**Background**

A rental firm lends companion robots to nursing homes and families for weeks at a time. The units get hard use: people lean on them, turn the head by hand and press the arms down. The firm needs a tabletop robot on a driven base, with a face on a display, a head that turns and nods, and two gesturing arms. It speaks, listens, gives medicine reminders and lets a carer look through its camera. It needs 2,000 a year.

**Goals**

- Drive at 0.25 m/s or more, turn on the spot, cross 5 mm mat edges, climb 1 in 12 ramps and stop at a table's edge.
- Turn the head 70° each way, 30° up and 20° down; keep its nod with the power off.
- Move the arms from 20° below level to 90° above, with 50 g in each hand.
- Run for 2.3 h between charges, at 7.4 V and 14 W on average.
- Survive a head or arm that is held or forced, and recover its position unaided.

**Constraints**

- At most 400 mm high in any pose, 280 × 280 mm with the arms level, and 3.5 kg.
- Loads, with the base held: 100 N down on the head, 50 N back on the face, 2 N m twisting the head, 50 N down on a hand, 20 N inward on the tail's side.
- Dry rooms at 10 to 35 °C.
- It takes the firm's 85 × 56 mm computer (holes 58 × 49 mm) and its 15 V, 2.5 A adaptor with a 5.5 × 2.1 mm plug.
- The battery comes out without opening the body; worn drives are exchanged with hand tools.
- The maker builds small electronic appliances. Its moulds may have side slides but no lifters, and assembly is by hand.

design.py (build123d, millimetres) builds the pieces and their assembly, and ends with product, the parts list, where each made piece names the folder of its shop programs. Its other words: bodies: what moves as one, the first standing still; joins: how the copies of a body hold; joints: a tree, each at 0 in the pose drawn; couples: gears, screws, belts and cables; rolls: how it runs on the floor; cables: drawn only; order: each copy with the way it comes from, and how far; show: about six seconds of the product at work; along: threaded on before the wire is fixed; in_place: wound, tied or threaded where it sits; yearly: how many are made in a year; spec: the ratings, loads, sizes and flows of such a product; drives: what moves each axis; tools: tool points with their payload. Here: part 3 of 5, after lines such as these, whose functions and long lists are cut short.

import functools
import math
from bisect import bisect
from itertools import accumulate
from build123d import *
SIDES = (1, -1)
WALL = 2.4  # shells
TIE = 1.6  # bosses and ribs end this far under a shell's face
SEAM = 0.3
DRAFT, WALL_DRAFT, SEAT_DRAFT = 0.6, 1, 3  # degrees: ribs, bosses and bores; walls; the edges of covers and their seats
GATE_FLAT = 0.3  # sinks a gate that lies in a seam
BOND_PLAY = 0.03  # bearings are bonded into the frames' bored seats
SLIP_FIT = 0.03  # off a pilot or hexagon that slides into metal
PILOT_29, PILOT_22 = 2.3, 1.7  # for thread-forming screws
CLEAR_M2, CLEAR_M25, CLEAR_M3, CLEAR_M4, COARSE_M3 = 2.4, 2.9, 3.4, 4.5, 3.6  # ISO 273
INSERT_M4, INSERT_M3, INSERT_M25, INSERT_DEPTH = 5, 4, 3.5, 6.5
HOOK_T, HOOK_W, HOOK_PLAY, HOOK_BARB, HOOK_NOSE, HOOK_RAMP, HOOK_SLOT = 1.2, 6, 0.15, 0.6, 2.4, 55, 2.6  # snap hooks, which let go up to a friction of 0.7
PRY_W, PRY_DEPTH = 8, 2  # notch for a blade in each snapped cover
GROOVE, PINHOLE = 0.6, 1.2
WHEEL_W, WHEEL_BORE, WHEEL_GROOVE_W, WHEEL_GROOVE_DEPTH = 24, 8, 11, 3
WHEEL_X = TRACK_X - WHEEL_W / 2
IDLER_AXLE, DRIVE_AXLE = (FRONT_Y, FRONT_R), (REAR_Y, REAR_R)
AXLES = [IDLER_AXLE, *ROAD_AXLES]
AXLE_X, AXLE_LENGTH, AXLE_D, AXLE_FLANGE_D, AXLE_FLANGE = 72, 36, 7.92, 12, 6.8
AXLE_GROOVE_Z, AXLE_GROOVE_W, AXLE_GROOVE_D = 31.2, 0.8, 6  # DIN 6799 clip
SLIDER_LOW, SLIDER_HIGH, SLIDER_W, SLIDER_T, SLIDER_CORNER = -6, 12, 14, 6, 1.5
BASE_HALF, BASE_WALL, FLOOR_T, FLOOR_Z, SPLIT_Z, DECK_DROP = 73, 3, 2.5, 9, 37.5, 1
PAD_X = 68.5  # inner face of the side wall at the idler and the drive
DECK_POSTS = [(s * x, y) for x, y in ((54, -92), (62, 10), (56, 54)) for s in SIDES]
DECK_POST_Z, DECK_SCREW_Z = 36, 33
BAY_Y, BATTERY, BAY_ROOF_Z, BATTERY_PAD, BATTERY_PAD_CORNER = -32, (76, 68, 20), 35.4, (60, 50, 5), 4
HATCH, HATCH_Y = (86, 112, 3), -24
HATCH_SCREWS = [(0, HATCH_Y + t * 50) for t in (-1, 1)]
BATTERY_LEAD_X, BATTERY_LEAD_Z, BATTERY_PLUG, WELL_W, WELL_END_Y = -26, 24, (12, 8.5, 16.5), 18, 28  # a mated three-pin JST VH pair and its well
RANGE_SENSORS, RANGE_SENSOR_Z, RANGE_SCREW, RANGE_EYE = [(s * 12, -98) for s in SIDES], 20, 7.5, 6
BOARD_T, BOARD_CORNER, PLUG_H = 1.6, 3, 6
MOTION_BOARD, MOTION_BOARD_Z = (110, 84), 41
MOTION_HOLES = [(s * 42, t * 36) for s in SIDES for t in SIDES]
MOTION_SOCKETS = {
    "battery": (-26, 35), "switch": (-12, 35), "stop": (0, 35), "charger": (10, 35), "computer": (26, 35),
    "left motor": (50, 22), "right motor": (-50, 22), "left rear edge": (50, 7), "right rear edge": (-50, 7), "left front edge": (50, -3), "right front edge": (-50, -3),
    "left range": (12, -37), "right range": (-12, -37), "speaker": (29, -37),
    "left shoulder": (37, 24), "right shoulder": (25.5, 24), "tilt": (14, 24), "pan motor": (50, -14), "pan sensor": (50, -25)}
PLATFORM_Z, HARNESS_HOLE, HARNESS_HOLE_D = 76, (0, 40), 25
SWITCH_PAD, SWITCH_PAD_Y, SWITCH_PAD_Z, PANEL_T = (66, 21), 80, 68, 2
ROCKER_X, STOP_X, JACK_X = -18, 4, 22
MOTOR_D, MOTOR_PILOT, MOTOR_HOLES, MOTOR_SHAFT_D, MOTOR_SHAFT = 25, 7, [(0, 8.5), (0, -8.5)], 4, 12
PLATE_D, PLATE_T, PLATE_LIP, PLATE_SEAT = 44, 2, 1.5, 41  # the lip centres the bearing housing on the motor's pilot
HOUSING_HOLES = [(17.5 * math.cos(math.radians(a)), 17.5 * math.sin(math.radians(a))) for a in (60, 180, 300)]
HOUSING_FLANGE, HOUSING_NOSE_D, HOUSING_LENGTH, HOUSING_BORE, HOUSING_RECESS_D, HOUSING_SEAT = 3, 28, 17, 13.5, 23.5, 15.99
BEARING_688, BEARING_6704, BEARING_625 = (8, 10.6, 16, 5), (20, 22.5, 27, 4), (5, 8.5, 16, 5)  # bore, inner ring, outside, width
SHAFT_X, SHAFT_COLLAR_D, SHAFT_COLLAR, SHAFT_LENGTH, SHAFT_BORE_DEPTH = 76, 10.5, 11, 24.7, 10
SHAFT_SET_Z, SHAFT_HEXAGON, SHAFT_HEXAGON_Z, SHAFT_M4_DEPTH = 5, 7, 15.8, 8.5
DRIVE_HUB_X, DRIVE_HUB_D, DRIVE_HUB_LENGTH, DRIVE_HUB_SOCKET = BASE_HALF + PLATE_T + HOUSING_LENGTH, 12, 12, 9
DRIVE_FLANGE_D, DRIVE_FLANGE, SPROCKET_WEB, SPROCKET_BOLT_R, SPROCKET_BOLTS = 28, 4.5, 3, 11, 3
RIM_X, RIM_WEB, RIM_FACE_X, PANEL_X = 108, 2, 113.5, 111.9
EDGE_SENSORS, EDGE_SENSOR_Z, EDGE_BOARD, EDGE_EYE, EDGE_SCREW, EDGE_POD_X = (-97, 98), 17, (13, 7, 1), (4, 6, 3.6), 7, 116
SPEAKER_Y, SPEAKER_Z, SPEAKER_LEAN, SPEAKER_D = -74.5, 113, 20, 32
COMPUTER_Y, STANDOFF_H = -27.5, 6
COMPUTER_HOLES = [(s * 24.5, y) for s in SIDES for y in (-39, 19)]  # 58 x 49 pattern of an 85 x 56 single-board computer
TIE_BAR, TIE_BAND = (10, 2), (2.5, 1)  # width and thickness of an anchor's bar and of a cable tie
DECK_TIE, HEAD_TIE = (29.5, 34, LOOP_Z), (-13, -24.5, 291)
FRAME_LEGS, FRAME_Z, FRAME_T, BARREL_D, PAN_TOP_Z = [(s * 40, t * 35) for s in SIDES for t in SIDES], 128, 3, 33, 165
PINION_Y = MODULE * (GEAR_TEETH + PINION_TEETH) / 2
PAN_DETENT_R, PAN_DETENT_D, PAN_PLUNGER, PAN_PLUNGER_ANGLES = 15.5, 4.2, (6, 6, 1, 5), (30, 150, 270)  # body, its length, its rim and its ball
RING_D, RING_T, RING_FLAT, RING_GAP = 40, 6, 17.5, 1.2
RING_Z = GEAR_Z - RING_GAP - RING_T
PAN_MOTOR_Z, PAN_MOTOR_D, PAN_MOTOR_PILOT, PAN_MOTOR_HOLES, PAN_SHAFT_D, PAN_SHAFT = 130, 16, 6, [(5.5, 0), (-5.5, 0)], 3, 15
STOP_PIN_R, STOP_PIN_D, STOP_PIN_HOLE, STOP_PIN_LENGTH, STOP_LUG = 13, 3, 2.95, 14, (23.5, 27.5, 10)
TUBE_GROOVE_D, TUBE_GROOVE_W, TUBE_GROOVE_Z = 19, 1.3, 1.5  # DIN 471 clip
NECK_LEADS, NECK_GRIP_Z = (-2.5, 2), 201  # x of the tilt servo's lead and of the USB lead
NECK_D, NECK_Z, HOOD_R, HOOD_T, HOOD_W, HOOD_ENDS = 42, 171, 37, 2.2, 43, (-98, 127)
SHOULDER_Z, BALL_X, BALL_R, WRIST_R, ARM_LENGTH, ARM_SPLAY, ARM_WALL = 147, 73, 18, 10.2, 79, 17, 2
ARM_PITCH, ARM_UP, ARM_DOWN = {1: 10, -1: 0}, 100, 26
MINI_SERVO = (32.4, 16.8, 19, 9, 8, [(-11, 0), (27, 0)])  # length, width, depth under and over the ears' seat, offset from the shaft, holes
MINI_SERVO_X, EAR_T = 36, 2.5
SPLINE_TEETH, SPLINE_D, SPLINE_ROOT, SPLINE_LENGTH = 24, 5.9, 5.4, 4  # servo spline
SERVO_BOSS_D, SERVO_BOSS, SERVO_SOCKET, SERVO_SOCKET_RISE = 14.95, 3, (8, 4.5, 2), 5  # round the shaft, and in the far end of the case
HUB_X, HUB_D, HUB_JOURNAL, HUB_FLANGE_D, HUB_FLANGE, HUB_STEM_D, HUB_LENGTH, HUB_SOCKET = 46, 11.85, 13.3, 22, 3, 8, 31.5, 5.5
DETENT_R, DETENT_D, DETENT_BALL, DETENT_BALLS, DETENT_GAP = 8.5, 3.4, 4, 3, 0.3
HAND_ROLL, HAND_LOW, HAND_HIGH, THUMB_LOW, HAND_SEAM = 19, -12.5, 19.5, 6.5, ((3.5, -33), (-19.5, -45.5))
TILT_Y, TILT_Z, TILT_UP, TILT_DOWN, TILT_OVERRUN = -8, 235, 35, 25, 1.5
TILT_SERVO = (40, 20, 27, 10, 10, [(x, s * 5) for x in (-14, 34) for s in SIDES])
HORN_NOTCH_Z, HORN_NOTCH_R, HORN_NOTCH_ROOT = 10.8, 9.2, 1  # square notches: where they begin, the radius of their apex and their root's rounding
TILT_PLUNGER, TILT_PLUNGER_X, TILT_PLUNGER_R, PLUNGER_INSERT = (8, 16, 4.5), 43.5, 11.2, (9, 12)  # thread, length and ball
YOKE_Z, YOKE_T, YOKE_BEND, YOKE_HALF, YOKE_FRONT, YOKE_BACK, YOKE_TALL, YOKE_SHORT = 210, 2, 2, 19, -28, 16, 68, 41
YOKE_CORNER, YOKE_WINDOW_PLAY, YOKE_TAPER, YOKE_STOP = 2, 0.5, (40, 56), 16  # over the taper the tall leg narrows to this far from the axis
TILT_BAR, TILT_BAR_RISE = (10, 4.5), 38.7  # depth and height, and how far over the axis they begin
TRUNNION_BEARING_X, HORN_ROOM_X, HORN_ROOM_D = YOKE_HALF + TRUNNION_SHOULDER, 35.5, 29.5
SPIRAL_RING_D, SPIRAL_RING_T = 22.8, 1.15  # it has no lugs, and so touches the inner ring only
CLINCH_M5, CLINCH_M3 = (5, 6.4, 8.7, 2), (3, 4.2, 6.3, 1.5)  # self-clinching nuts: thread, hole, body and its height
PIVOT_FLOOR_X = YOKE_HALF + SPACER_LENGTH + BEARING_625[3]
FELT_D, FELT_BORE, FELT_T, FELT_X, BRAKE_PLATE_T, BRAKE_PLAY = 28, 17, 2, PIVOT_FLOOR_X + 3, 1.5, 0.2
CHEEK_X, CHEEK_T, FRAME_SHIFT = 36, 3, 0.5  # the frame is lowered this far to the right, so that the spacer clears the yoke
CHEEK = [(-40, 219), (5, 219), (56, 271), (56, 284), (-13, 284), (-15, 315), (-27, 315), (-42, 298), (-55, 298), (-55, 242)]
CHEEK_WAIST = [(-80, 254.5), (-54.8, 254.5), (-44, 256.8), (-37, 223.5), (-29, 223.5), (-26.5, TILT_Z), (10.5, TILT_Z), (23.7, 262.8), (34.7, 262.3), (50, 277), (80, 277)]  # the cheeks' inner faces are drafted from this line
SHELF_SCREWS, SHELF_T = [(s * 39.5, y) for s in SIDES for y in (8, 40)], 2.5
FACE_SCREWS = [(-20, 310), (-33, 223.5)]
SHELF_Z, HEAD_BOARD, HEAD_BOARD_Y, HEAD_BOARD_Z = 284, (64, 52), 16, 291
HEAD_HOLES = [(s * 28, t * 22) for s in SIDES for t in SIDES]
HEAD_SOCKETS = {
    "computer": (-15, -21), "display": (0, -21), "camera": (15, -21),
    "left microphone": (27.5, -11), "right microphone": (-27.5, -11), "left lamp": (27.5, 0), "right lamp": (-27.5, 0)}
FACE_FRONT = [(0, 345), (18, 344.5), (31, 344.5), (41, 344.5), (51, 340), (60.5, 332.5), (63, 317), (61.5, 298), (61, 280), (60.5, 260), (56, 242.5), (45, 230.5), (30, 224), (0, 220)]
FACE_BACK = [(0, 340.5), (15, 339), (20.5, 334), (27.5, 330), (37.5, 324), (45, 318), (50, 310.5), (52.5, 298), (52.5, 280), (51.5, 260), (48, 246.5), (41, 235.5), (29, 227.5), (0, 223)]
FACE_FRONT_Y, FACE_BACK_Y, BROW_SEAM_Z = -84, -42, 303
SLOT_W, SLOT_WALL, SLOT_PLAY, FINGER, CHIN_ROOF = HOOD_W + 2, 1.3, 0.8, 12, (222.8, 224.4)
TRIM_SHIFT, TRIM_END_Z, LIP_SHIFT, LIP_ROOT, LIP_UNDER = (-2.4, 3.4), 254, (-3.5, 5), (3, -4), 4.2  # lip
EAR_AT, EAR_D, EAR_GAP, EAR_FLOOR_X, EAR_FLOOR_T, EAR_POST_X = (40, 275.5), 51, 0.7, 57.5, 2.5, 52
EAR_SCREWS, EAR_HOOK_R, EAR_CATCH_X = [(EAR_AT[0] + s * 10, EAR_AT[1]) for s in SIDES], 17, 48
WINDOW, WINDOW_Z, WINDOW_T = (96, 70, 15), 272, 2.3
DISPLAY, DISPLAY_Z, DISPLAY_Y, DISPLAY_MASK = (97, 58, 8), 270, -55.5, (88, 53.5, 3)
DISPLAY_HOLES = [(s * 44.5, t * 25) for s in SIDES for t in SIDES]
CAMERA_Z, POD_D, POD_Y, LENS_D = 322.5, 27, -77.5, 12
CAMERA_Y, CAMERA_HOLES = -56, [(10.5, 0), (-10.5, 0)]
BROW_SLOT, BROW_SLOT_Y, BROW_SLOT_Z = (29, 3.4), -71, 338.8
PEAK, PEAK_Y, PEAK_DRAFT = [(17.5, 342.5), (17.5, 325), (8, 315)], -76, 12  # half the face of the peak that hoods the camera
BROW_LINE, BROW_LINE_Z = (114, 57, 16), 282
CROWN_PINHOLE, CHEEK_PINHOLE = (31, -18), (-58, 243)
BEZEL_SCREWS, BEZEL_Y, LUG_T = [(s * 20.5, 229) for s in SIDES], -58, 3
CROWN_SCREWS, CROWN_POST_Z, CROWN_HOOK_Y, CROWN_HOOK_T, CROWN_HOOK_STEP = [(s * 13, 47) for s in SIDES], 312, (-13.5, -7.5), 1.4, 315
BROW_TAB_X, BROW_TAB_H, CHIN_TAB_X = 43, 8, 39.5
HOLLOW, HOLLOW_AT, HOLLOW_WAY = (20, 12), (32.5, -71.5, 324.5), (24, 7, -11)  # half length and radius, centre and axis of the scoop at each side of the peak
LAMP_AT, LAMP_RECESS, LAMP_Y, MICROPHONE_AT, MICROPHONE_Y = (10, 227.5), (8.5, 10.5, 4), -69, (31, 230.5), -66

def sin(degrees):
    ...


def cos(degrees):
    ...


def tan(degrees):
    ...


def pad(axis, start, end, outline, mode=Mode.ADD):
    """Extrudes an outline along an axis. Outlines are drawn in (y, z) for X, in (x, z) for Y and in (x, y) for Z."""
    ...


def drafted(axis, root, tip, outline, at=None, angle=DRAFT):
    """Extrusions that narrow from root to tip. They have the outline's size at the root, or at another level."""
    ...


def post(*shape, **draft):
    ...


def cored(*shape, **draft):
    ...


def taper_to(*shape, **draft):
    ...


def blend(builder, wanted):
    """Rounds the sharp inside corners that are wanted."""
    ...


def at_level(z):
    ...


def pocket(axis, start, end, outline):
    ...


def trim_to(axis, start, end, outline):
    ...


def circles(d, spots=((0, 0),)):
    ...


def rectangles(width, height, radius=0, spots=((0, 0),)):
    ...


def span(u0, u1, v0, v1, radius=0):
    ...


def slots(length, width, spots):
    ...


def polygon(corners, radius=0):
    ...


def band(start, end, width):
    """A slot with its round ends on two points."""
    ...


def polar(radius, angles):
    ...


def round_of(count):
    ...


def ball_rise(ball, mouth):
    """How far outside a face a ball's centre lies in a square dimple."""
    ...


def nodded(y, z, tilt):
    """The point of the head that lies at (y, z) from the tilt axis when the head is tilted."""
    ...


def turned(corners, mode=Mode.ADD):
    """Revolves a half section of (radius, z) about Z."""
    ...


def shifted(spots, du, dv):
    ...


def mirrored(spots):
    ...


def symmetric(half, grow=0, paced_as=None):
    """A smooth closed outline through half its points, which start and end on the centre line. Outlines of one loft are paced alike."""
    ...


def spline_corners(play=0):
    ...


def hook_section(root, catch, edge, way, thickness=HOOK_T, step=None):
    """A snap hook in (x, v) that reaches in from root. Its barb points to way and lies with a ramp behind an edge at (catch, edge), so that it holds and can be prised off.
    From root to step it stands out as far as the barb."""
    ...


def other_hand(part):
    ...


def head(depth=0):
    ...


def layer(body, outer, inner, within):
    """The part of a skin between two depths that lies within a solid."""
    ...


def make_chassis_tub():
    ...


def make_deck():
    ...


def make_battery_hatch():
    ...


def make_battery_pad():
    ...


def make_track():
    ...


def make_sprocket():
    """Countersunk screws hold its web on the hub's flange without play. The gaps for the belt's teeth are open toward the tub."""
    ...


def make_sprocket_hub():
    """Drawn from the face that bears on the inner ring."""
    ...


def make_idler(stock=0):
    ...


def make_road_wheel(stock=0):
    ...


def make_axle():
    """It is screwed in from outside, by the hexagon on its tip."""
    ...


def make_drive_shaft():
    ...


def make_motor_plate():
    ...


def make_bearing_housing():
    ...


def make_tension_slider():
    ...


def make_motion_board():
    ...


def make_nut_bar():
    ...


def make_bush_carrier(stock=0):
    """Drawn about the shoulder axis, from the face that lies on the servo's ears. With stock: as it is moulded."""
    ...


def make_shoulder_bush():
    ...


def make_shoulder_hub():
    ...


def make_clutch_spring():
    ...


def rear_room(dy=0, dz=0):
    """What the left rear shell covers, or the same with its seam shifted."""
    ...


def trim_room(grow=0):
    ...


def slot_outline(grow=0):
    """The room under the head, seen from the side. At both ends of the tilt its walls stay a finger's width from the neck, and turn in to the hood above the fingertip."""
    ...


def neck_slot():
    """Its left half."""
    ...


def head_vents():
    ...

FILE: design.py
def face_opening(grow=0):
    with BuildPart() as opening:
        loft([Plane.XZ.offset(-y) * symmetric(outline, grow, FACE_BACK) for y, outline in ((FACE_FRONT_Y, FACE_FRONT), (FACE_BACK_Y, FACE_BACK))], ruled=True)
    return opening.part


@functools.cache
def helmet():
    """The skin that the front shell and the crown are cut from."""
    with BuildPart() as shell:
        add(head())
        add(head(WALL), mode=Mode.SUBTRACT)
        for room in (trim_room(SEAM), rear_room(-SEAM, SEAM)):
            add(room + other_hand(room), mode=Mode.SUBTRACT)
    return shell.part


def below_brow(rise=0):
    fall = 40 * tan(SEAT_DRAFT)
    return polygon([(-92, 180), (-12, 180), (-12, BROW_SEAM_Z + rise - fall), (-92, BROW_SEAM_Z + rise + fall)])


def cheek_holes(s):
    """The pinhole, and the hole in the tab behind it."""
    return drafted("X", s * 85, s * 50, circles(PINHOLE, [CHEEK_PINHOLE]), at=s * 58) + drafted("X", s * 85, s * CHEEK_X, circles(CLEAR_M3, FACE_SCREWS[1:]), at=s * CHEEK_X)

def make_front_head_shell():
    (lower_y, lower_z), tab_x, web_y, half = FACE_SCREWS[1], CHIN_TAB_X, BEZEL_Y + LUG_T, BEZEL_SCREWS[0][0] + 4
    with BuildPart() as shell:
        add(helmet())
        trim_to("X", -80, 80, below_brow())
        # A sill under the face with a web for the bezel's screws, and tabs for the head frame
        with BuildPart():
            post("Y", -83, web_y, span(-half, half, 210, BEZEL_SCREWS[0][1] + 4.5), at=web_y)
            add(face_opening(WALL), mode=Mode.INTERSECT)
            for s in SIDES:
                post("Y", -80, lower_y + 5, span(s * tab_x, s * (tab_x + LUG_T), lower_z - 3.3, lower_z + 3.3), at=lower_y)
            add(head(TIE), mode=Mode.INTERSECT)
        with BuildPart(mode=Mode.SUBTRACT):
            add(face_opening(SEAM))
            pocket("Y", BEZEL_Y, 0, span(-half - 2, half + 2, 200, 240))
        pocket("Y", BEZEL_Y, web_y, circles(CLEAR_M3, BEZEL_SCREWS) + rectangles(4.5, 16, 2, shifted(mirrored([LAMP_AT]), 0, 6)))
        # A roof closes the front of the neck's slot
        post("Y", web_y, FACE_BACK_Y + 1, span(1 - SLOT_W / 2, SLOT_W / 2 - 1, *CHIN_ROOF))
        for room in neck_slot():
            add(room + other_hand(room), mode=Mode.SUBTRACT)
        add(cheek_holes(1) + cheek_holes(-1), mode=Mode.SUBTRACT)
    return shell.part


def make_crown():
    taper = (CROWN_HOOK_Y[1] - FACE_SCREWS[0][0]) * tan(DRAFT)
    catch_z = FACE_SCREWS[0][1] - BROW_TAB_H / 2 + taper
    with BuildPart() as crown:
        add(helmet())
        pocket("X", -80, 80, below_brow(SEAM))
        add(face_opening(SEAM), mode=Mode.SUBTRACT)
        # Hooks that catch under the bezel's tabs, and two screw bosses
        with BuildPart():
            for s in SIDES:
                pad("Y", *CROWN_HOOK_Y, hook_section(340, catch_z, -s * (BROW_TAB_X + taper), -s, CROWN_HOOK_T, CROWN_HOOK_STEP).rotate(Axis.Z, 90))
            post("Z", 345, CROWN_POST_Z, circles(9, CROWN_SCREWS), at=CROWN_POST_Z)
            add(head(TIE), mode=Mode.INTERSECT)
        pocket("Z", CROWN_POST_Z, 350, circles(CLEAR_M3, CROWN_SCREWS))
        cored("Z", 345, CROWN_POST_Z + 2.5, circles(5.9, CROWN_SCREWS), at=CROWN_POST_Z)
        pocket("Z", 325, 350, circles(PINHOLE, mirrored([CROWN_PINHOLE])))
    return crown.part


def ear_well(grow=0, floor=EAR_FLOOR_X):
    return drafted("X", 80, floor, circles(EAR_D + 2 * grow, [EAR_AT]), at=65, angle=SEAT_DRAFT)


def ear_catches(grow=0):
    return rectangles(HOOK_W + 2 * (SEAM + grow), HOOK_SLOT + 2 * grow, 0, [(EAR_AT[0], EAR_AT[1] + t * (EAR_HOOK_R - HOOK_SLOT / 2)) for t in SIDES])


@functools.cache
def make_left_rear_head_shell():
    """The two halves meet at the back of the head"""
    under = EAR_FLOOR_X - EAR_FLOOR_T
    throat = ((slot_outline(SLOT_WALL) - slot_outline()) & span(0, 90, 205, 260)) - circles(2 * (HOOD_R + SLOT_PLAY), [(TILT_Y, TILT_Z)])
    with BuildPart() as shell:
        add(rear_room())
        add(head(), mode=Mode.INTERSECT)
        # A lip runs under the trim, the front shell and the crown
        with BuildPart():
            add(rear_room(*LIP_SHIFT))
            add(head(WALL + 0.1), mode=Mode.INTERSECT)
        with BuildPart(mode=Mode.SUBTRACT):
            add(rear_room(*LIP_ROOT))
            add(head(WALL), mode=Mode.INTERSECT)
        add(head(LIP_UNDER), mode=Mode.SUBTRACT)
        # A well under the ear disc, where the screws hide, and a rib that closes the back of the neck's slot
        with BuildPart():
            add(ear_well(EAR_GAP + 2, under))
            post("X", under, EAR_POST_X, circles(8, EAR_SCREWS))
            post("X", under, EAR_CATCH_X, ear_catches(1.6))
            post("X", 70, 0, throat, at=0)
            add(head(TIE), mode=Mode.INTERSECT)
        blend(shell, lambda edge: all((edge @ t).Y > NECK_D / 2 and (edge @ t).Z < EAR_AT[1] - EAR_D / 2 - 4 for t in (0, 0.5, 1)))
        add(ear_well(EAR_GAP), mode=Mode.SUBTRACT)
        cored("X", EAR_FLOOR_X, EAR_CATCH_X, circles(CLEAR_M3, EAR_SCREWS) + ear_catches(), at=EAR_CATCH_X)
        add(head_vents(), mode=Mode.SUBTRACT)
        add(neck_slot(), mode=Mode.SUBTRACT)
    return shell.part


def make_right_rear_head_shell():
    return other_hand(make_left_rear_head_shell())


@functools.cache
def make_left_head_trim():
    with BuildPart() as trim:
        add(layer(head, 0, WALL, trim_room() - rear_room(-0.1, 0.1)))
        pocket("Z", 170, TRIM_END_Z + GATE_FLAT, rectangles(300, 300))
    return trim.part


def make_right_head_trim():
    return other_hand(make_left_head_trim())


@functools.cache
def make_left_ear():
    with BuildPart() as ear:
        add(ear_well())
        add(head(), mode=Mode.INTERSECT)
        with BuildPart(mode=Mode.SUBTRACT):
            post("X", EAR_POST_X, 80, circles(EAR_D - 4, [EAR_AT]), angle=WALL_DRAFT)
            add(head(WALL), mode=Mode.INTERSECT)
        with BuildPart():
            for t in SIDES:
                pad("Y", EAR_AT[0] - HOOK_W / 2, EAR_AT[0] + HOOK_W / 2, hook_section(75, EAR_CATCH_X, EAR_AT[1] + t * EAR_HOOK_R, t, step=EAR_FLOOR_X + 1))
            add(head(TIE), mode=Mode.INTERSECT)
        pocket("X", EAR_FLOOR_X, EAR_FLOOR_X + 1, rectangles(HOOK_W + 2, 6, 0, shifted([(0, t * (EAR_D / 2 - 1)) for t in SIDES], *EAR_AT)))  # gaps for the slides that form the barbs
        cored("X", EAR_FLOOR_X, 80, rectangles(2 * PRY_DEPTH + 1, PRY_W, 1, shifted([EAR_AT], EAR_D / 2, 0)))
    return ear.part


def make_right_ear():
    return other_hand(make_left_ear())


def window_outline(grow=0):
    return rectangles(WINDOW[0] + 2 * grow, WINDOW[1] + 2 * grow, WINDOW[2] + grow, [(0, WINDOW_Z)])


def window_funnel(grow=0, floor=FACE_BACK_Y):
    return drafted("Y", -90, floor, window_outline(grow), at=-75, angle=SEAT_DRAFT)


def peak(depth=0):
    """The block over the camera, or what lies depth under its flanks."""
    outline = polygon([*PEAK, *((-x, z) for x, z in PEAK[::-1])], 4).face()
    return drafted("Y", -58, PEAK_Y + depth, Face(outline.outer_wire().offset_2d(-depth)) if depth else outline, at=PEAK_Y, angle=PEAK_DRAFT)


def brow_hollows(grow=0):
    with BuildPart() as scoop:
        with BuildSketch(Plane.XZ):
            Ellipse(HOLLOW[1] + grow, HOLLOW[0] + grow)
            split(bisect_by=Plane.YZ)
        revolve(axis=Axis.Z)
    way = Vector(HOLLOW_WAY)
    left = Plane(HOLLOW_AT, x_dir=way.cross(Vector(0, 0, 1)), z_dir=way).location * scoop.part
    return [left, left.mirror(Plane.YZ)]


def brow_tab_hole(s):
    return drafted("X", s * 80, s * (BROW_TAB_X - 2), circles(CLEAR_M3, FACE_SCREWS[:1]), at=s * BROW_TAB_X)


def make_face_bezel():
    camera, lamps, microphones = [(0, CAMERA_Z)], mirrored([LAMP_AT]), mirrored([MICROPHONE_AT])
    camera_screws, (tab_y, tab_z), mask_y, pod_floor = shifted(CAMERA_HOLES, 0, CAMERA_Z), FACE_SCREWS[0], DISPLAY_Y - DISPLAY[2] - 0.4, PEAK_Y + WALL
    brow_line = lambda grow: rectangles(BROW_LINE[0] + 2 * grow, BROW_LINE[1] + 2 * grow, BROW_LINE[2] + grow, [(0, BROW_LINE_Z)])
    with BuildPart() as bezel:
        add(head())
        with BuildPart(mode=Mode.SUBTRACT):  # seam under the brow, and recesses round the lamps
            pad("Y", -100, FACE_BACK_Y, (brow_line(GROOVE) - brow_line(0)) & span(-70, 70, BROW_LINE_Z + 12, 350))
            pad("Y", -100, FACE_BACK_Y, rectangles(*LAMP_RECESS, lamps))
            add(head(GROOVE), mode=Mode.SUBTRACT)
        # The peak, the camera's pod, and a hollow at each side of them
        with BuildPart() as hood:
            add(peak())
            fillet(hood.edges().group_by(Axis.Y)[0], 1.2)
        with BuildPart() as pod:
            post("Y", POD_Y + 10, POD_Y, circles(POD_D, camera), at=POD_Y, angle=SEAT_DRAFT)
            fillet(pod.edges().group_by(Axis.Y)[0], 1.2)
        add(face_opening(), mode=Mode.INTERSECT)
        with BuildPart(mode=Mode.SUBTRACT):
            add(peak(WALL))
            taper_to("Y", 0, -100, span(-40, 40, 300, BROW_SLOT_Z - BROW_SLOT[1] / 2 - 1.5), at=BROW_SLOT_Y, angle=WALL_DRAFT)
            post("Y", -60, pod_floor, circles(POD_D - 2 * WALL, camera), at=pod_floor, angle=SEAT_DRAFT)
            add(head(WALL))
            add(brow_hollows(WALL - SEAM), mode=Mode.SUBTRACT)
        # bosses for screws, lamps and microphones, and tabs for the head frame
        with BuildPart():
            post("Y", -90, mask_y, window_outline(1.2), at=mask_y)
            post("Y", -90, LAMP_Y, circles(8, lamps), at=LAMP_Y)
            post("Y", -90, MICROPHONE_Y, circles(9.6, microphones), at=MICROPHONE_Y, angle=WALL_DRAFT)
            post("Y", -90, MICROPHONE_Y - 0.5, rectangles(5.4, 2.6, 0, shifted(microphones, 0, 4.8)), at=MICROPHONE_Y)
            post("Y", -90, BEZEL_Y, circles(5.8, BEZEL_SCREWS), at=BEZEL_Y)
            for s in SIDES:
                post("Y", -80, CROWN_HOOK_Y[1] + 1, rectangles(LUG_T, BROW_TAB_H, 0, [(s * (BROW_TAB_X + LUG_T / 2), tab_z)]), at=tab_y)
            add(head(TIE), mode=Mode.INTERSECT)
        post("Y", pod_floor - 0.5, CAMERA_Y, circles(4.4, camera_screws), at=CAMERA_Y)
        add(brow_hollows(), mode=Mode.SUBTRACT)
        add(window_funnel(-1.6, mask_y - 1.2), mode=Mode.SUBTRACT)
        pocket("Y", mask_y - 2, mask_y, rectangles(*DISPLAY_MASK, [(0, DISPLAY_Z)]))
        with BuildPart(mode=Mode.SUBTRACT):
            add(window_funnel(SEAM))
            add(head(WALL), mode=Mode.SUBTRACT)
        cored("Y", BEZEL_Y, BEZEL_Y - 18, circles(PILOT_29, BEZEL_SCREWS))
        add(brow_tab_hole(1) + brow_tab_hole(-1), mode=Mode.SUBTRACT)
        with Locations(Plane((0, POD_Y, CAMERA_Z), z_dir=(0, -1, 0))):
            CounterSinkHole(LENS_D / 2 + 0.3, POD_D / 2 - 3.5, 12, counter_sink_angle=110)
        cored("Y", CAMERA_Y, CAMERA_Y - 8, circles(PILOT_22, camera_screws))
        cored("Y", -90, BROW_SLOT_Y, slots(*BROW_SLOT, [(0, BROW_SLOT_Z)]), at=PEAK_Y, angle=WALL_DRAFT)
        cored("Y", LAMP_Y, -90, circles(5 + SEAM, lamps))
        cored("Y", -90, MICROPHONE_Y - 5, slots(7.2, 4.5, microphones), at=MICROPHONE_Y - 5)
        cored("Y", MICROPHONE_Y, MICROPHONE_Y - 5, circles(7.5, microphones), angle=WALL_DRAFT)
    return bezel.part


def make_face_window():
    with BuildPart() as window:
        add(layer(head, 0, WINDOW_T, window_funnel()))
    return window.part


def tilt_bar(way, tilt):
    """The section of the bar that lies flat on the yoke's front (-1) or rear (1) edge at that tilt."""
    depth, height = TILT_BAR
    return polygon([nodded(way * (YOKE_STOP + y), TILT_BAR_RISE + z, tilt) for y, z in ((0, 0), (depth, 0), (depth, height), (0, height))], 0.5)


def between_cheeks():
    low, high = 190, 345
    half = lambda z, waist: CHEEK_X + abs(z - waist) * tan(DRAFT)
    rings = [[Vector(s * half(z, waist), y, z) for s in SIDES for z in (low, waist, high)[::s]] for y, waist in CHEEK_WAIST]
    sides = [(a[k - 1], a[k], b[k], b[k - 1]) for a, b in zip(rings, rings[1:]) for k in range(6)]
    return Solid(Shell([Face(Wire.make_polygon(corners)) for corners in (rings[0], rings[-1], *sides)]))


def trunnion_gap():
    """The trunnion enters by it, in the seat's unloaded underside, before the bearing does."""
    return [room for width, end in ((BEARING_6704[1], TRUNNION_BEARING_X + 1), (BEARING_6704[0], CHEEK_X + CHEEK_T + 0.1))
            for room in drafted("Z", 190, TILT_Z, span(25, end, TILT_Y - width / 2 - SEAM, TILT_Y + width / 2 + SEAM), at=TILT_Z)]


def plunger_hole(way):
    return drafted("Y", TILT_Y + way * 90, TILT_Y + way * TILT_PLUNGER_R, circles(PLUNGER_INSERT[0], [(TILT_PLUNGER_X, TILT_Z)]), at=TILT_Y + way * (TILT_PLUNGER_R + TILT_PLUNGER[1] / 2))


def tilt_seats(stock=0):
    """The room for the horn and both bearings' seats."""
    left, right = ((bearing[2] + BOND_PLAY) / 2 - stock for bearing in (BEARING_6704, BEARING_625))
    lead, lean, mouth_x, floor_x = 0.4 + stock, stock / 5, -YOKE_HALF - 1, stock - PIVOT_FLOOR_X
    with BuildPart() as seats:
        turned([(0, 80), (HORN_ROOM_D / 2 + (80 - HORN_ROOM_X) * tan(DRAFT), 80), (HORN_ROOM_D / 2, HORN_ROOM_X), (left + lead, HORN_ROOM_X), (left, HORN_ROOM_X - lead), (left - lean, TRUNNION_BEARING_X - 2),
                (right + lead + 1, TRUNNION_BEARING_X - 2), (right + lead, mouth_x), (right, mouth_x - lead), (right - lean, floor_x), (0, floor_x)])
    return Plane((0, TILT_Y, TILT_Z), x_dir=(0, 0, 1), z_dir=(1, 0, 0)).location * seats.part


def make_head_frame(stock=0):
    """With stock: as it is moulded."""
    outer, pivot, reach = CHEEK_X + CHEEK_T, [(TILT_Y, TILT_Z)], TILT_PLUNGER_R + TILT_PLUNGER[1]
    left_x, right_x, display_holes = TRUNNION_BEARING_X - SEAM, -YOKE_HALF - 1, shifted(DISPLAY_HOLES, 0, DISPLAY_Z)
    # What lies behind a face at x that is drafted up and down from the tilt axis
    behind = lambda x, s: polygon([(x + s * 20 * tan(DRAFT), TILT_Z - 20), (x, TILT_Z), (x + s * 20 * tan(DRAFT), TILT_Z + 20), (s * 60, TILT_Z + 20), (s * 60, TILT_Z - 20)])
    with BuildPart() as frame:
        pad("X", -outer, outer, polygon(CHEEK, 3) - circles(22, [(-22, 269)]))
        # Flanges for the display, and a boss for the plungers
        for s in SIDES:
            post("X", s * (CHEEK_X - 1), s * (DISPLAY[0] - 1) / 2, rectangles(2.5, DISPLAY[1] - 1, 0, [(DISPLAY_Y + 1.25, DISPLAY_Z)]), at=s * DISPLAY_HOLES[0][0])
        with BuildPart():
            pad("Y", TILT_Y - reach, TILT_Y + reach, circles(PLUNGER_INSERT[0] + 5, [(TILT_PLUNGER_X, TILT_Z)]) & span(TILT_PLUNGER_X, 60, 200, 260))
            post("X", CHEEK_X - 1, TILT_PLUNGER_X, rectangles(2 * reach, PLUNGER_INSERT[0] + 5, 0, pivot), at=TILT_PLUNGER_X)
        add(between_cheeks(), mode=Mode.SUBTRACT)
        # Bars that stop the tilt
        pad("X", -outer, outer, tilt_bar(-1, -TILT_UP - TILT_OVERRUN) + tilt_bar(1, TILT_DOWN + TILT_OVERRUN))
        for s in SIDES:
            # Bosses for the face, the rear shell and the shelf
            post("X", s * outer, s * BROW_TAB_X, circles(7.5, FACE_SCREWS[:1]))
            pad("X", s * (outer - 7), s * CHIN_TAB_X, circles(7.5, FACE_SCREWS[1:]))
            post("X", s * outer, s * EAR_POST_X, circles(7, EAR_SCREWS))
            post("X", s * outer, s * (outer + 3.5), rectangles(6, 10, 0, [(y, SHELF_Z - 5) for _, y in SHELF_SCREWS[:2]]))
            cored("X", s * BROW_TAB_X, s * (outer - 9), circles(PILOT_29, FACE_SCREWS))
            cored("X", s * EAR_POST_X, s * outer, circles(PILOT_29, EAR_SCREWS))
        for x, z in display_holes:
            pocket("Y", DISPLAY_Y - 1, DISPLAY_Y + 3, band((x, z), (1.2 * x, z), CLEAR_M25))
        cored("Z", SHELF_Z, SHELF_Z - 8.5, circles(PILOT_29, SHELF_SCREWS))
        # The left cheek floats on the trunnion's bearing, and the servo's horn drives it by two plungers
        with BuildPart():
            pad("X", left_x, outer, circles(BEARING_6704[2] + 8, pivot))
            trim_to("Y", -40, 40, behind(left_x, 1))
        post("X", outer, TILT_PLUNGER_X, circles(BEARING_6704[2] + 8, pivot), angle=20)
        # The right cheek's bearing locates the head; the wall behind it has the brake's felt bonded in a recess
        for d, face_x in ((BEARING_625[2] + 7, right_x), (FELT_D + 7, -PIVOT_FLOOR_X + 0.5)):
            with BuildPart():
                pad("X", -outer, face_x, circles(d, pivot))
                trim_to("Y", -40, 40, behind(face_x, -1))
        cored("X", -outer, -FELT_X - 1, circles(FELT_D + 2, pivot))
        pocket("X", -outer, -FELT_X, circles(FELT_D + SEAM, pivot))
        pocket("X", -outer, right_x, circles(13, pivot))
        add([tilt_seats(stock), *trunnion_gap(), *plunger_hole(1), *plunger_hole(-1)], mode=Mode.SUBTRACT)
    return frame.part


def make_head_shelf():
    """It ties the frame's cheeks, and carries the head board and the crown."""
    top, board_posts, (tie_x, tie_y, tie_z) = SHELF_Z + SHELF_T, shifted(HEAD_HOLES, 0, HEAD_BOARD_Y), HEAD_TIE
    ears, anchor = slots(2 * SHELF_SCREWS[0][0] + 7, 7, [(0, y) for _, y in SHELF_SCREWS[:2]]), lambda back: span(tie_x - TIE_BAR[0] / 2, tie_x + TIE_BAR[0] / 2, tie_y, back)
    with BuildPart() as shelf:
        pad("Z", SHELF_Z, top, span(-CHEEK_X - CHEEK_T, CHEEK_X + CHEEK_T, -9.5, 52, 1) + ears + anchor(0) - rectangles(40, 30, 6, [(0, HEAD_BOARD_Y + 2)]) - circles(CLEAR_M3, SHELF_SCREWS))
        post("Z", top, CROWN_POST_Z, circles(7.5, CROWN_SCREWS))
        post("Z", top, top + 7, rectangles(2 * CHEEK_X, 2, 0, [(0, CROWN_SCREWS[0][1])]))
        cored("Z", CROWN_POST_Z, CROWN_POST_Z - 9, circles(PILOT_29, CROWN_SCREWS))
        cored("Z", SHELF_Z, CROWN_POST_Z - 11, circles(3.5, CROWN_SCREWS))
        post("Z", top, HEAD_BOARD_Z, circles(5.5, board_posts))
        cored("Z", HEAD_BOARD_Z, SHELF_Z + 1.2, circles(PILOT_22, board_posts))
        # Anchor for the USB lead
        post("Z", top, tie_z + 5, anchor(tie_y + TIE_BAR[1]))
        blend(shelf, at_level(top))
    return shelf.part



def screw(d, length, head_d, head_h, key=0, point=0):
    """A pan or button head with a hexagon socket of that key, or else a cross recess."""
    r, top, tip = d / 2, head_d / 2, point or 0.12 * d
    with BuildPart() as part:
        turned([(0, -length), (r * (0.2 if point else 0.76), -length), (r, tip - length), (r, 0), (top, 0), (top, 0.3 * head_h), (0.82 * top, 0.68 * head_h), (0.45 * top, head_h), (0, head_h)])
        with BuildSketch(Plane.XY.offset(head_h)):
            if key:
                RegularPolygon(key / 2, 6, major_radius=False)
            else:
                with PolarLocations(0, 2, angular_range=180):
                    Rectangle(0.5 * head_d, 0.2 * d)
        extrude(amount=-0.6 * head_h, mode=Mode.SUBTRACT)
    return part.part


def pan_screw(d, length):
    return screw(d, length, *{2: (4, 1.6), 2.5: (5, 2.1), 3: (5.6, 2.4)}[d])


def button_screw(d, length):
    return screw(d, length, *{3: (5.7, 1.65, 2), 4: (7.6, 2.2, 2.5)}[d])


def tapping_screw(d, length):
    return screw(d, length, *{2.2: (4.2, 1.8), 2.9: (5.5, 2.4)}[d], point=0.8 * d)


def socket_screw(section, key):
    with BuildPart() as part:
        turned(section)
        with BuildSketch(Plane.XY.offset(section[-1][1])):
            RegularPolygon(key / 2, 6, major_radius=False)
        extrude(amount=-0.65 * key, mode=Mode.SUBTRACT)
    return part.part


def cap_screw(d, length, head_d, key):
    return socket_screw([(0, -length), (d / 2, -length), (d / 2, 0), (head_d / 2, 0), (head_d / 2, d), (0, d)], key)


def countersunk_m3(length):
    return socket_screw([(0, -length), (1.5, -length), (1.5, -1.86), (3.36, 0), (0, 0)], 2)


def set_screw_m3(length):
    return socket_screw([(0, -length), (1.15, -length), (1.5, 0.35 - length), (1.5, 0), (0, 0)], 1.5)


def ring(bore, d, low, high):
    with BuildPart() as part:
        pad("Z", low, high, circles(d) - circles(bore))
    return part.part


def nut(d, flats, height):
    with BuildPart() as part:
        with BuildSketch():
            RegularPolygon(flats / 2, 6, major_radius=False)
        extrude(amount=height)
        Hole(d / 2)
    return part.part


def clinch_nut(d, hole, body, height):
    with BuildPart() as part:
        turned([(d / 2, -0.9), (hole / 2, -0.9), (hole / 2, 0), (body / 2, 0), (body / 2, height), (d / 2, height)])
    return part.part


def inner_ring(bearing):
    return ring(bearing[0], bearing[1], 0, bearing[3])


def outer_ring(bearing):
    """With its two seals."""
    _, inner, outer, width = bearing
    land = outer / 2 - (outer - inner) / 4
    with BuildPart() as part:
        turned([(land, 0), (outer / 2, 0), (outer / 2, width), (land, width), (land, width - 0.3), (inner / 2 + 0.05, width - 0.3), (inner / 2 + 0.05, 0.3), (land, 0.3)])
    return part.part


def make_e_clip():
    with BuildPart() as clip:
        pad("Z", 0, 0.7, circles(12) - circles(AXLE_GROOVE_D) - span(0, 7, -2.6, 2.6))
    return clip.part


def make_circlip():
    with BuildPart() as clip:
        pad("Z", 0, 1.2, circles(23.4, [(-0.6, 0)]) + circles(4.4, [(11.2, 3), (11.2, -3)]) - circles(TUBE_GROOVE_D) - span(0, 15, -0.6, 0.6) - circles(2, [(11.6, 3), (11.6, -3)]))
    return clip.part


def make_spiral_ring():
    with BuildPart() as clip:
        pad("Z", 0, SPIRAL_RING_T, circles(SPIRAL_RING_D) - circles(TUBE_GROOVE_D) - span(0, SPIRAL_RING_D, -1.5, 1.5))
    return clip.part


def make_stop_pin():
    with BuildPart() as pin:
        pad("Z", 0, STOP_PIN_LENGTH, circles(STOP_PIN_D))
        chamfer(pin.edges().filter_by(GeomType.CIRCLE), 0.3)
        pocket("Z", 0, STOP_PIN_LENGTH, circles(0.4, [(STOP_PIN_D / 2 * cos(a), STOP_PIN_D / 2 * sin(a)) for a in (90, 210, 330)]))
    return pin.part


def make_cable_tie():
    """Round an anchor's bar and the leads on it."""
    half, (width, thickness) = TIE_BAR[0] / 2 + 0.02, TIE_BAND
    inside = polygon([(-half, -TIE_BAR[1] - 0.02), (half, -TIE_BAR[1] - 0.02), (half, 0), (3.4, 3.1), (0.8, 3.1), (-4.4, 1.3), (-half, 0)])
    with BuildPart() as tie:
        pad("Y", -width / 2, width / 2, offset(inside, thickness) - inside)
        pad("Y", -2.2, 2.2, span(-half - 3.5, -half, -3, 0.5))
    return tie.part


def make_neck_grip():
    with BuildPart() as grip:
        turned([(0, 0), (6.6, 0), (7.6, 1.5), (7.6, 6), (0, 6)])
        pocket("Z", 0, 6, circles(3.5, [(NECK_LEADS[0], 0)]) + circles(3, [(NECK_LEADS[1], 0)]))
    return grip.part


def make_track_motor():
    pilot = (MOTOR_PILOT - SLIP_FIT) / 2
    with BuildPart() as motor:
        turned([(0, -64), (7, -64), (7, -59), (12, -59), (12, -57.4), (6, -57.4), (6, -52), (12.2, -52), (12.2, -21), (MOTOR_D / 2, -21), (MOTOR_D / 2, 0), (pilot, 0), (pilot, 2.5), (0, 2.5)])
        pad("Z", -64, -59, span(-11, -7.5, -4.5, 4.5))
        pocket("Z", -8, 2.5, circles(MOTOR_SHAFT_D + 0.04))
        pocket("Z", -6, 0, circles(3, MOTOR_HOLES))
    return motor.part


def motor_shaft(d, length):
    with BuildPart() as shaft:
        pad("Z", -8, length, circles(d))
        pocket("Z", 3.5, length, span(d / 2 - 0.5, d, -d, d))
    return shaft.part


def make_pan_motor():
    pilot = (PAN_MOTOR_PILOT - SLIP_FIT) / 2
    with BuildPart() as motor:
        turned([(0, -40), (3, -40), (3, -39), (7.7, -39), (7.7, -13), (PAN_MOTOR_D / 2, -13), (PAN_MOTOR_D / 2, 0), (pilot, 0), (pilot, 1.5), (0, 1.5)])
        pocket("Z", -8, 1.5, circles(PAN_SHAFT_D + 0.04))
        pocket("Z", -4, 0, circles(2, PAN_MOTOR_HOLES))
    return motor.part


def servo_case(size, hole_d):
    """Drawn about its shaft, from the seat of its ears."""
    length, width, under, over, offset, holes = size
    with BuildPart() as case:
        pad("Z", -under, over - SERVO_BOSS, rectangles(length, width, 1, [(offset, 0)]))
        pad("Z", 0, over, circles(SERVO_BOSS_D))
        pocket("X", offset + length / 2 - SERVO_SOCKET[2], offset + length / 2, rectangles(*SERVO_SOCKET[:2], 0, [(0, SERVO_SOCKET_RISE - under)]))
        pad("Z", 0, EAR_T, rectangles(length + (13 if len(holes) == 2 else 14), width - 1, 2, [(offset, 0)]))
        pocket("Z", 0, EAR_T, circles(hole_d, holes))
        pocket("Z", over - 6, over, circles(8.06))
    return case.part


def make_servo_shaft():
    """From the top of the case."""
    with BuildPart() as shaft:
        pad("Z", -6, 1, circles(8))
        pad("Z", 1, 1 + SPLINE_LENGTH, polygon(spline_corners(-0.03)))
        pocket("Z", -2, 1 + SPLINE_LENGTH, circles(3))
    return shaft.part


def make_pan_plunger():
    """From the seat of its rim, with its ball pressed in as fitted."""
    d, length, rim, ball = PAN_PLUNGER
    with BuildPart() as plunger:
        turned([(0, -length), (d / 2 - 0.4, -length), (d / 2 + 0.02, 0.4 - length), (d / 2 + 0.02, 0), (d / 2 + 0.25, 0), (d / 2 + 0.25, rim), (0, rim)])
        with Locations((0, 0, RING_GAP - ball_rise(ball, PAN_DETENT_D))):
            Sphere(ball / 2)
    return plunger.part


def make_tilt_plunger():
    """From its face, with its ball pressed in as fitted."""
    d, length, ball = TILT_PLUNGER
    with BuildPart() as plunger:
        turned([(0, -length), (d / 2, -length), (d / 2, -0.8), (d / 2 - 0.8, 0), (0, 0)])
        pocket("Z", -length, 1.5 - length, rectangles(d, 1.2))
        with Locations((0, 0, TILT_PLUNGER_R - HORN_NOTCH_R - ball / 2 / sin(45))):
            Sphere(ball / 2)
    return plunger.part


def make_detent_ball():
    with BuildPart() as ball:
        Sphere(DETENT_BALL / 2)
    return ball.part


def make_battery():
    """With the plug in its socket."""
    with BuildPart() as pack:
        pad("Y", -BATTERY[1] / 2, BATTERY[1] / 2, rectangles(BATTERY[0], BATTERY[2], 9, [(0, BATTERY[2] / 2)]))
        pad("Y", 0, BATTERY[1] / 2 + BATTERY_PLUG[2], rectangles(*BATTERY_PLUG[:2], 0, [(BATTERY_LEAD_X, BATTERY_LEAD_Z - FLOOR_Z - HATCH[2])]))
    return pack.part


def make_computer():
    with BuildPart() as computer:
        pad("Z", 0, BOARD_T, rectangles(56, 85, 3) - circles(2.7, COMPUTER_HOLES))
        pad("Z", BOARD_T, 17, rectangles(13.5, 17.5, 0, [(19, 36), (1, 36)]))
        pad("Z", BOARD_T, 15, span(-26, -10, 23.5, 45))
        pad("Z", BOARD_T, 10, span(-27, -22, -35.5, 15.5))
        pad("Z", BOARD_T, 4.8, rectangles(7.5, 8, 0, [(25, y) for y in (-31, -16.5, -3)]))
        pad("Z", BOARD_T, 5.5, span(-14, 14, -28, 4))
        pad("Z", 5.5, 12, rectangles(1.2, 32, 0, [(3.8 * k - 13.3, -12) for k in range(8)]))
        pocket("Y", 38, 46, rectangles(12.2, 4.8, 0, [(x, z) for x in (19, 1) for z in (5.5, 13.5)]))
    return computer.part


def make_standoff():
    with BuildPart() as standoff:
        with BuildSketch():
            RegularPolygon(2.5, 6, major_radius=False)
        extrude(amount=STANDOFF_H)
        pad("Z", -4, 0, circles(2.5))
        pocket("Z", 1, STANDOFF_H, circles(2.5))
    return standoff.part


def make_speaker():
    """From its cloth face."""
    with BuildPart() as speaker:
        turned([(0, 0), (SPEAKER_D / 2, 0), (SPEAKER_D / 2, 2.5), (9, 6), (9, 9), (0, 9)])
    return speaker.part


def make_edge_sensor():
    """From the back of its board; the eye looks along -X."""
    (length, width, thickness), (eye_length, eye_width, eye_top) = EDGE_BOARD, EDGE_EYE
    with BuildPart() as sensor:
        pad("Z", 0, thickness, span(0, length, -width / 2, width / 2, 0.5) - circles(CLEAR_M2, [(EDGE_SCREW, 0)]))
        pad("Z", thickness, eye_top, span(0, eye_length, -eye_width / 2, eye_width / 2))
    return sensor.part


def make_range_sensor():
    with BuildPart() as sensor:
        pad("Z", 0, BOARD_T, span(-6, 6, -2, RANGE_SCREW + 3, 1) - circles(CLEAR_M2, [(0, RANGE_SCREW)]))
        pad("Z", 0, 11, span(-6, 6, -2, 3.5))
        pad("Y", -3.5, -2, rectangles(5, 2.6, 0, [(0, RANGE_EYE)]))
        pad("Z", -2, 0, circles(2, [(0, 2)]))
    return sensor.part


def make_pan_sensor():
    with BuildPart() as sensor:
        pad("Z", 0, BOARD_T, span(-8.5, 4.5, -6, 9, 1) - circles(CLEAR_M2))
        pad("Z", BOARD_T, BOARD_T + 1, span(-8.4, -5.4, -1.5, 1.5))
        pad("Z", BOARD_T, BOARD_T + 3, span(-2, 4, 4.5, 9))
    return sensor.part


def make_rocker_switch():
    with BuildPart() as switch:
        pad("Z", -11, 0, rectangles(19, 12.7))
        pad("Z", 0, 2, rectangles(21, 15, 1))
        pad("Y", -5, 5, polygon([(-8.3, 2), (8.3, 2), (8.3, 5), (0, 3.2), (-8.3, 3)]))
        pad("Z", -17, -11, rectangles(0.8, 4.8, 0, mirrored([(3.5, 0)])))
        for s in SIDES:
            pad("Y", -2.5, 2.5, polygon([(s * 9, -PANEL_T - 0.05), (s * 10.1, -PANEL_T - 0.05), (s * 9, -9)]))
    return switch.part


def make_stop_button():
    with BuildPart() as button:
        turned([(0, -14), (5.3, -14), (5.3, -9), (6, -9), (6, 0), (7.5, 0), (7.5, 1.5), (4, 1.5), (4, 4), (7, 4), (7, 6), (5, 7.5), (0, 8)])
        pad("Z", -18, -14, rectangles(0.6, 2.8, 0, mirrored([(2.5, 0)])))
    return button.part


def make_charging_socket():
    with BuildPart() as jack:
        turned([(0, -13), (3.25, -13), (3.25, -8), (4, -8), (4, 0), (5, 0), (5, 2), (2.85, 2), (2.85, -7), (1, -7), (1, 1), (0, 1)])
    return jack.part


def make_arm_plug():
    with BuildPart() as plug:
        turned([(4.6, -5), (5.9, -5), (6.6, -3.8), (6.1, -3.6), (6.6, -2.4), (6.1, -2.2), (6.3, -1), (6.3, 0.2), (4, 1), (0, 1.3), (0, -0.6), (4.6, -1.2)])
    return plug.part

def make_display():
    """From the seat of its standoffs, facing +Z."""
    with BuildPart() as display:
        pad("Z", 3, DISPLAY[2], rectangles(*DISPLAY[:2], 3.5))
        pad("Z", 0, 3, circles(5.5, DISPLAY_HOLES) + rectangles(12, 6, 0, [(0, 6)]) + rectangles(16, 16, 0, [(-18, -8)]))
        pocket("Z", 0, 4.5, circles(2.5, DISPLAY_HOLES))
    return display.part


def make_camera():
    with BuildPart() as camera:
        pad("Z", -BOARD_T, 0, rectangles(26, 22, 2) - circles(CLEAR_M2, CAMERA_HOLES))
        pad("Z", 0, 6, rectangles(14, 14, 1))
        turned([(0, 6), (LENS_D / 2, 6), (LENS_D / 2, 18), (4.2, 18), (4.2, 17.2), (2.4, 18), (0, 18.3)])
        pad("Z", -BOARD_T - 3, -BOARD_T, rectangles(9, 4, 0, [(0, -6)]))
    return camera.part


def make_lamp():
    with BuildPart() as lamp:
        pad("Z", 1, 8.6, circles(5))
        fillet(lamp.edges().group_by(Axis.Z)[-1], 2.4)
        pad("Z", 0, 1, circles(5.8))
        pad("Z", -4, 0, rectangles(0.5, 0.5, 0, mirrored([(1.25, 0)])))
    return lamp.part


def make_microphone():
    with BuildPart() as microphone:
        turned([(0, -0.5), (2.8, -0.5), (2.8, 0), (4, 0), (4, 4.5), (3.5, 5), (1, 5), (1, 4), (0, 4)])
    return microphone.part


# Places

UP, DOWN, FRONT, BACK = (0, 0, 1), (0, 0, -1), (0, -1, 0), (0, 1, 0)
SIDE_NAME = {1: "left", -1: "right"}


def facing(way, x, y, z, x_dir=(1, 0, 0)):
    return Location(Plane((x, y, z), x_dir=x_dir, z_dir=way))


def level(z, spots, way=UP):
    return [facing(way, x, y, z) for x, y in spots]


def upright(y, spots, way=BACK):
    return [facing(way, x, y, z) for x, z in spots]


def flank(x, spots, outward=1, sides=SIDES, x_dir=BACK):
    """Places at (y, z) on the left and then on the right, facing outward or (-1) inward."""
    return [facing((s * outward, 0, 0), s * x, y, z, x_dir) for s in sides for y, z in spots]


def shoulder(side):
    return Pos(0, 0, SHOULDER_Z) * Rot(ARM_PITCH[side], 0, 0)


def on_shoulders(x):
    return [shoulder(s) * facing((s, 0, 0), s * x, 0, 0, BACK) for s in SIDES]


def arm(side):
    return shoulder(side) * Pos(side * BALL_X, 0, 0)


def wrist(side):
    return arm(side) * Rot(0, 0, side * ARM_SPLAY) * Pos(0, -ARM_LENGTH, 0) * Rot(0, -side * HAND_ROLL, 0)


def cable(d, finishes, *corners, pitch=None):
    """Cores side by side, along straight runs and bends of over three diameters. A body's name among the corners holds the ones after it."""
    body, stops, pitch = "base", [], pitch or d + 0.05
    for corner in corners:
        if isinstance(corner, str):
            body = corner
        else:
            stops.append((body, Vector(corner)))
    offsets = [(k - (len(finishes) - 1) / 2) * pitch for k in range(len(finishes))]
    ways = [(b - a).normalized() for (_, a), (_, b) in zip(stops, stops[1:])]
    across = ways[1].cross(ways[0]).normalized()
    through = [(*stops[0], ways[0], across)]
    for (body, point), before, after in zip(stops[1:], ways, ways[1:]):
        turn = before.get_angle(after)
        if turn > 1:
            hub = before.cross(after).normalized()
            lead = (3.3 * d + offsets[-1] * across.cross(hub).length) * sin(turn / 2) / cos(turn / 2)
            through.append((body, point - before * lead, before, across))
            point, across = point + after * lead, across.rotate(Axis((0, 0, 0), hub), turn)
        through.append((body, point, after, across))
    through.append((*stops[-1], ways[-1], across))
    return [{"d": d, "finish": finish, "through": [[body, [round(v, 2) for v in point + side * offset], [round(v, 3) for v in way]] for body, point, way, side in through]}
            for finish, offset in zip(finishes, offsets)]


def from_motion_board(socket, top, pin=0):
    x, y = MOTION_SOCKETS[socket]
    return (x + pin, BAY_Y + y, MOTION_BOARD_Z + BOARD_T + PLUG_H), (x + pin, BAY_Y + y, top)


def service_loop(socket, top, drop, low, rise, pin=0):
    """Over the board's rear edge, down at drop, and across to rise, where the lead goes up again."""
    return *from_motion_board(socket, top, pin), (*drop, top), (*drop, low), (*rise, low)


def to_head_board(socket, top):
    x, y = HEAD_SOCKETS[socket]
    return (x, HEAD_BOARD_Y + y, top), (x, HEAD_BOARD_Y + y, HEAD_BOARD_Z + BOARD_T + PLUG_H)


if __name__ == "__main__":
    HERE = Location()
    DRIVE, PIVOT, SHOULDERS = [DRIVE_AXLE], [(TILT_Y, TILT_Z)], [(0, SHOULDER_Z)]
    PLATE_X, HOUSING_X = BASE_HALF, BASE_HALF + PLATE_T
    DRIVE_BEARING_X = HOUSING_X + HOUSING_LENGTH - BEARING_688[3]
    COMPUTER_Z, COMPUTER_POSTS = PLATFORM_Z + STANDOFF_H, shifted(COMPUTER_HOLES, 0, COMPUTER_Y)
    PAN_BEARINGS = [Pos(0, 0, z) for z in (FRAME_Z, PAN_TOP_Z - BEARING_6704[3])]
    PINION, RING = Pos(0, PINION_Y, 0) * Rot(0, 0, 90), Pos(0, 0, RING_Z) * Rot(0, 0, 90)
    TILT_HOLES = [(TILT_Y + y, TILT_Z + z) for z, y in TILT_SERVO[5]]
    TILT_SHAFT_X = YOKE_HALF + TILT_SERVO[3]
    EDGE_EYES = [(y, EDGE_SENSOR_Z) for y in EDGE_SENSORS]
    BALLS_X = HUB_X + HUB_JOURNAL + HUB_FLANGE + ball_rise(DETENT_BALL, DETENT_D)
    left, right = functools.partial(flank, sides=[1]), functools.partial(flank, sides=[-1])

    track, sprocket, idler, road_wheel, axle, slider = make_track(), make_sprocket(), make_idler(), make_road_wheel(), make_axle(), make_tension_slider()
    drive_shaft, motor_plate, housing, track_motor, track_motor_shaft = make_drive_shaft(), make_motor_plate(), make_bearing_housing(), make_track_motor(), motor_shaft(MOTOR_SHAFT_D, MOTOR_SHAFT)
    carrier, bush, hub, spring, mini_servo, servo_shaft = make_bush_carrier(), make_shoulder_bush(), make_shoulder_hub(), make_clutch_spring(), servo_case(MINI_SERVO, CLEAR_M2), make_servo_shaft()
    edge_sensor, range_sensor, lamp, microphone = make_edge_sensor(), make_range_sensor(), make_lamp(), make_microphone()
    standoff, e_clip, plug, cable_tie = make_standoff(), make_e_clip(), make_arm_plug(), make_cable_tie()
    detent_ball, pan_plunger, tilt_plunger = make_detent_ball(), make_pan_plunger(), make_tilt_plunger()
    sprocket_hub, clinch_m3 = make_sprocket_hub(), clinch_nut(*CLINCH_M3)
    insert_m4, insert_m8 = ring(4, INSERT_M4, -8, 0), ring(TILT_PLUNGER[0], PLUNGER_INSERT[0], -PLUNGER_INSERT[1], 0)
    insert_m3, insert_m25, nut_bar, spring_washer = ring(3, INSERT_M3, -4, 0), ring(2.5, INSERT_M25, -4, 0), make_nut_bar(), ring(3.2, 12, 0, 1)
    pan_screw, button_screw, tapping_screw, countersunk_m3, set_screw_m3, cap_screw, inner_ring, outer_ring = map(
        functools.cache, (pan_screw, button_screw, tapping_screw, countersunk_m3, set_screw_m3, cap_screw, inner_ring, outer_ring))

    assembly = Compound(children=[
        HERE * make_chassis_tub(),  # Chassis tub-1
        HERE * make_deck(),  # Deck-1
        *[p * insert_m3 for p in level(DECK_POST_Z, DECK_POSTS, DOWN)],  # Deck insert
        *[p * pan_screw(3, 8) for p in level(DECK_SCREW_Z, DECK_POSTS, DOWN)],  # Deck screw
        Pos(0, HATCH_Y, FLOOR_Z) * make_battery_hatch(),  # Battery hatch-1
        *[p * insert_m3 for p in level(FLOOR_Z + HATCH[2], HATCH_SCREWS, DOWN)],  # Hatch insert
        *[p * countersunk_m3(8) for p in level(FLOOR_Z, HATCH_SCREWS, DOWN)],  # Hatch screw
        Pos(0, BAY_Y, FLOOR_Z + HATCH[2]) * make_battery(),  # Battery-1
        Pos(0, BAY_Y, BAY_ROOF_Z - BATTERY_PAD[2]) * make_battery_pad(),  # Battery pad-1
        Pos(0, BAY_Y, MOTION_BOARD_Z) * make_motion_board(),  # Motion board-1
        *[p * tapping_screw(2.9, 9.5) for p in level(MOTION_BOARD_Z + BOARD_T, shifted(MOTION_HOLES, 0, BAY_Y))],  # Motion board screw
        *[p * edge_sensor for p in flank(RIM_X, EDGE_EYES, x_dir=UP)],  # Edge sensor
        *[p * tapping_screw(2.2, 6.5) for p in flank(RIM_X, shifted(EDGE_EYES, 0, EDGE_SCREW), -1)],  # Edge sensor screw
        *[p * range_sensor for p in level(RANGE_SENSOR_Z, RANGE_SENSORS)],  # Range sensor
        *[p * tapping_screw(2.2, 6.5) for p in level(RANGE_SENSOR_Z + BOARD_T, shifted(RANGE_SENSORS, 0, RANGE_SCREW))],  # Range sensor screw
        Pos(ROCKER_X, SWITCH_PAD_Y, SWITCH_PAD_Z) * make_rocker_switch(),  # Main switch-1
        Pos(STOP_X, SWITCH_PAD_Y, SWITCH_PAD_Z) * make_stop_button(),  # Stop button-1
        Pos(STOP_X, SWITCH_PAD_Y, SWITCH_PAD_Z - PANEL_T - 2) * nut(12, 14, 2),  # Stop button nut-1
        Pos(JACK_X, SWITCH_PAD_Y, SWITCH_PAD_Z) * make_charging_socket(),  # Charging socket-1
        Pos(JACK_X, SWITCH_PAD_Y, SWITCH_PAD_Z - PANEL_T - 2) * nut(8, 11, 2),  # Charging socket nut-1

        *[p * track_motor for p in flank(PLATE_X, DRIVE)],  # Track motor
        *[p * track_motor_shaft for p in flank(PLATE_X, DRIVE)],  # Track motor shaft
        *[p * motor_plate for p in flank(PLATE_X, DRIVE)],  # Motor plate
        *[p * pan_screw(3, 6) for p in flank(HOUSING_X, shifted(MOTOR_HOLES, *DRIVE_AXLE))],  # Track motor screw
        *[p * drive_shaft for p in flank(SHAFT_X, DRIVE)],  # Drive shaft
        *[p * facing((1, 0, 0), MOTOR_SHAFT_D / 2 + 3.5, 0, SHAFT_SET_Z, UP) * set_screw_m3(4) for p in flank(SHAFT_X, DRIVE)],  # Drive set screw
        *[p * housing for p in flank(HOUSING_X, DRIVE)],  # Bearing housing
        *[p * outer_ring(BEARING_688) for p in flank(DRIVE_BEARING_X, DRIVE)],  # Drive bearing outer ring
        *[p * inner_ring(BEARING_688) for p in flank(DRIVE_BEARING_X, DRIVE)],  # Drive bearing inner ring
        *[p * insert_m3 for p in flank(BASE_HALF, shifted(HOUSING_HOLES, *DRIVE_AXLE))],  # Housing insert
        *[p * pan_screw(3, 10) for p in flank(HOUSING_X + HOUSING_FLANGE, shifted(HOUSING_HOLES, *DRIVE_AXLE))],  # Housing screw
        *[p * sprocket_hub for p in flank(DRIVE_HUB_X, DRIVE)],  # Sprocket hub
        *[p * button_screw(4, 10) for p in flank(DRIVE_HUB_X + DRIVE_HUB_LENGTH, DRIVE)],  # Sprocket screw
        *[p * sprocket for p in flank(WHEEL_X, DRIVE)],  # Sprocket
        *[p * countersunk_m3(8) for p in flank(WHEEL_X + WHEEL_W, shifted(polar(SPROCKET_BOLT_R, round_of(SPROCKET_BOLTS)), *DRIVE_AXLE))],  # Sprocket web screw
        *[p * axle for p in flank(AXLE_X, AXLES)],  # Axle
        *[p * slider for p in flank(PAD_X - SLIDER_T, [IDLER_AXLE], x_dir=UP)],  # Tension slider
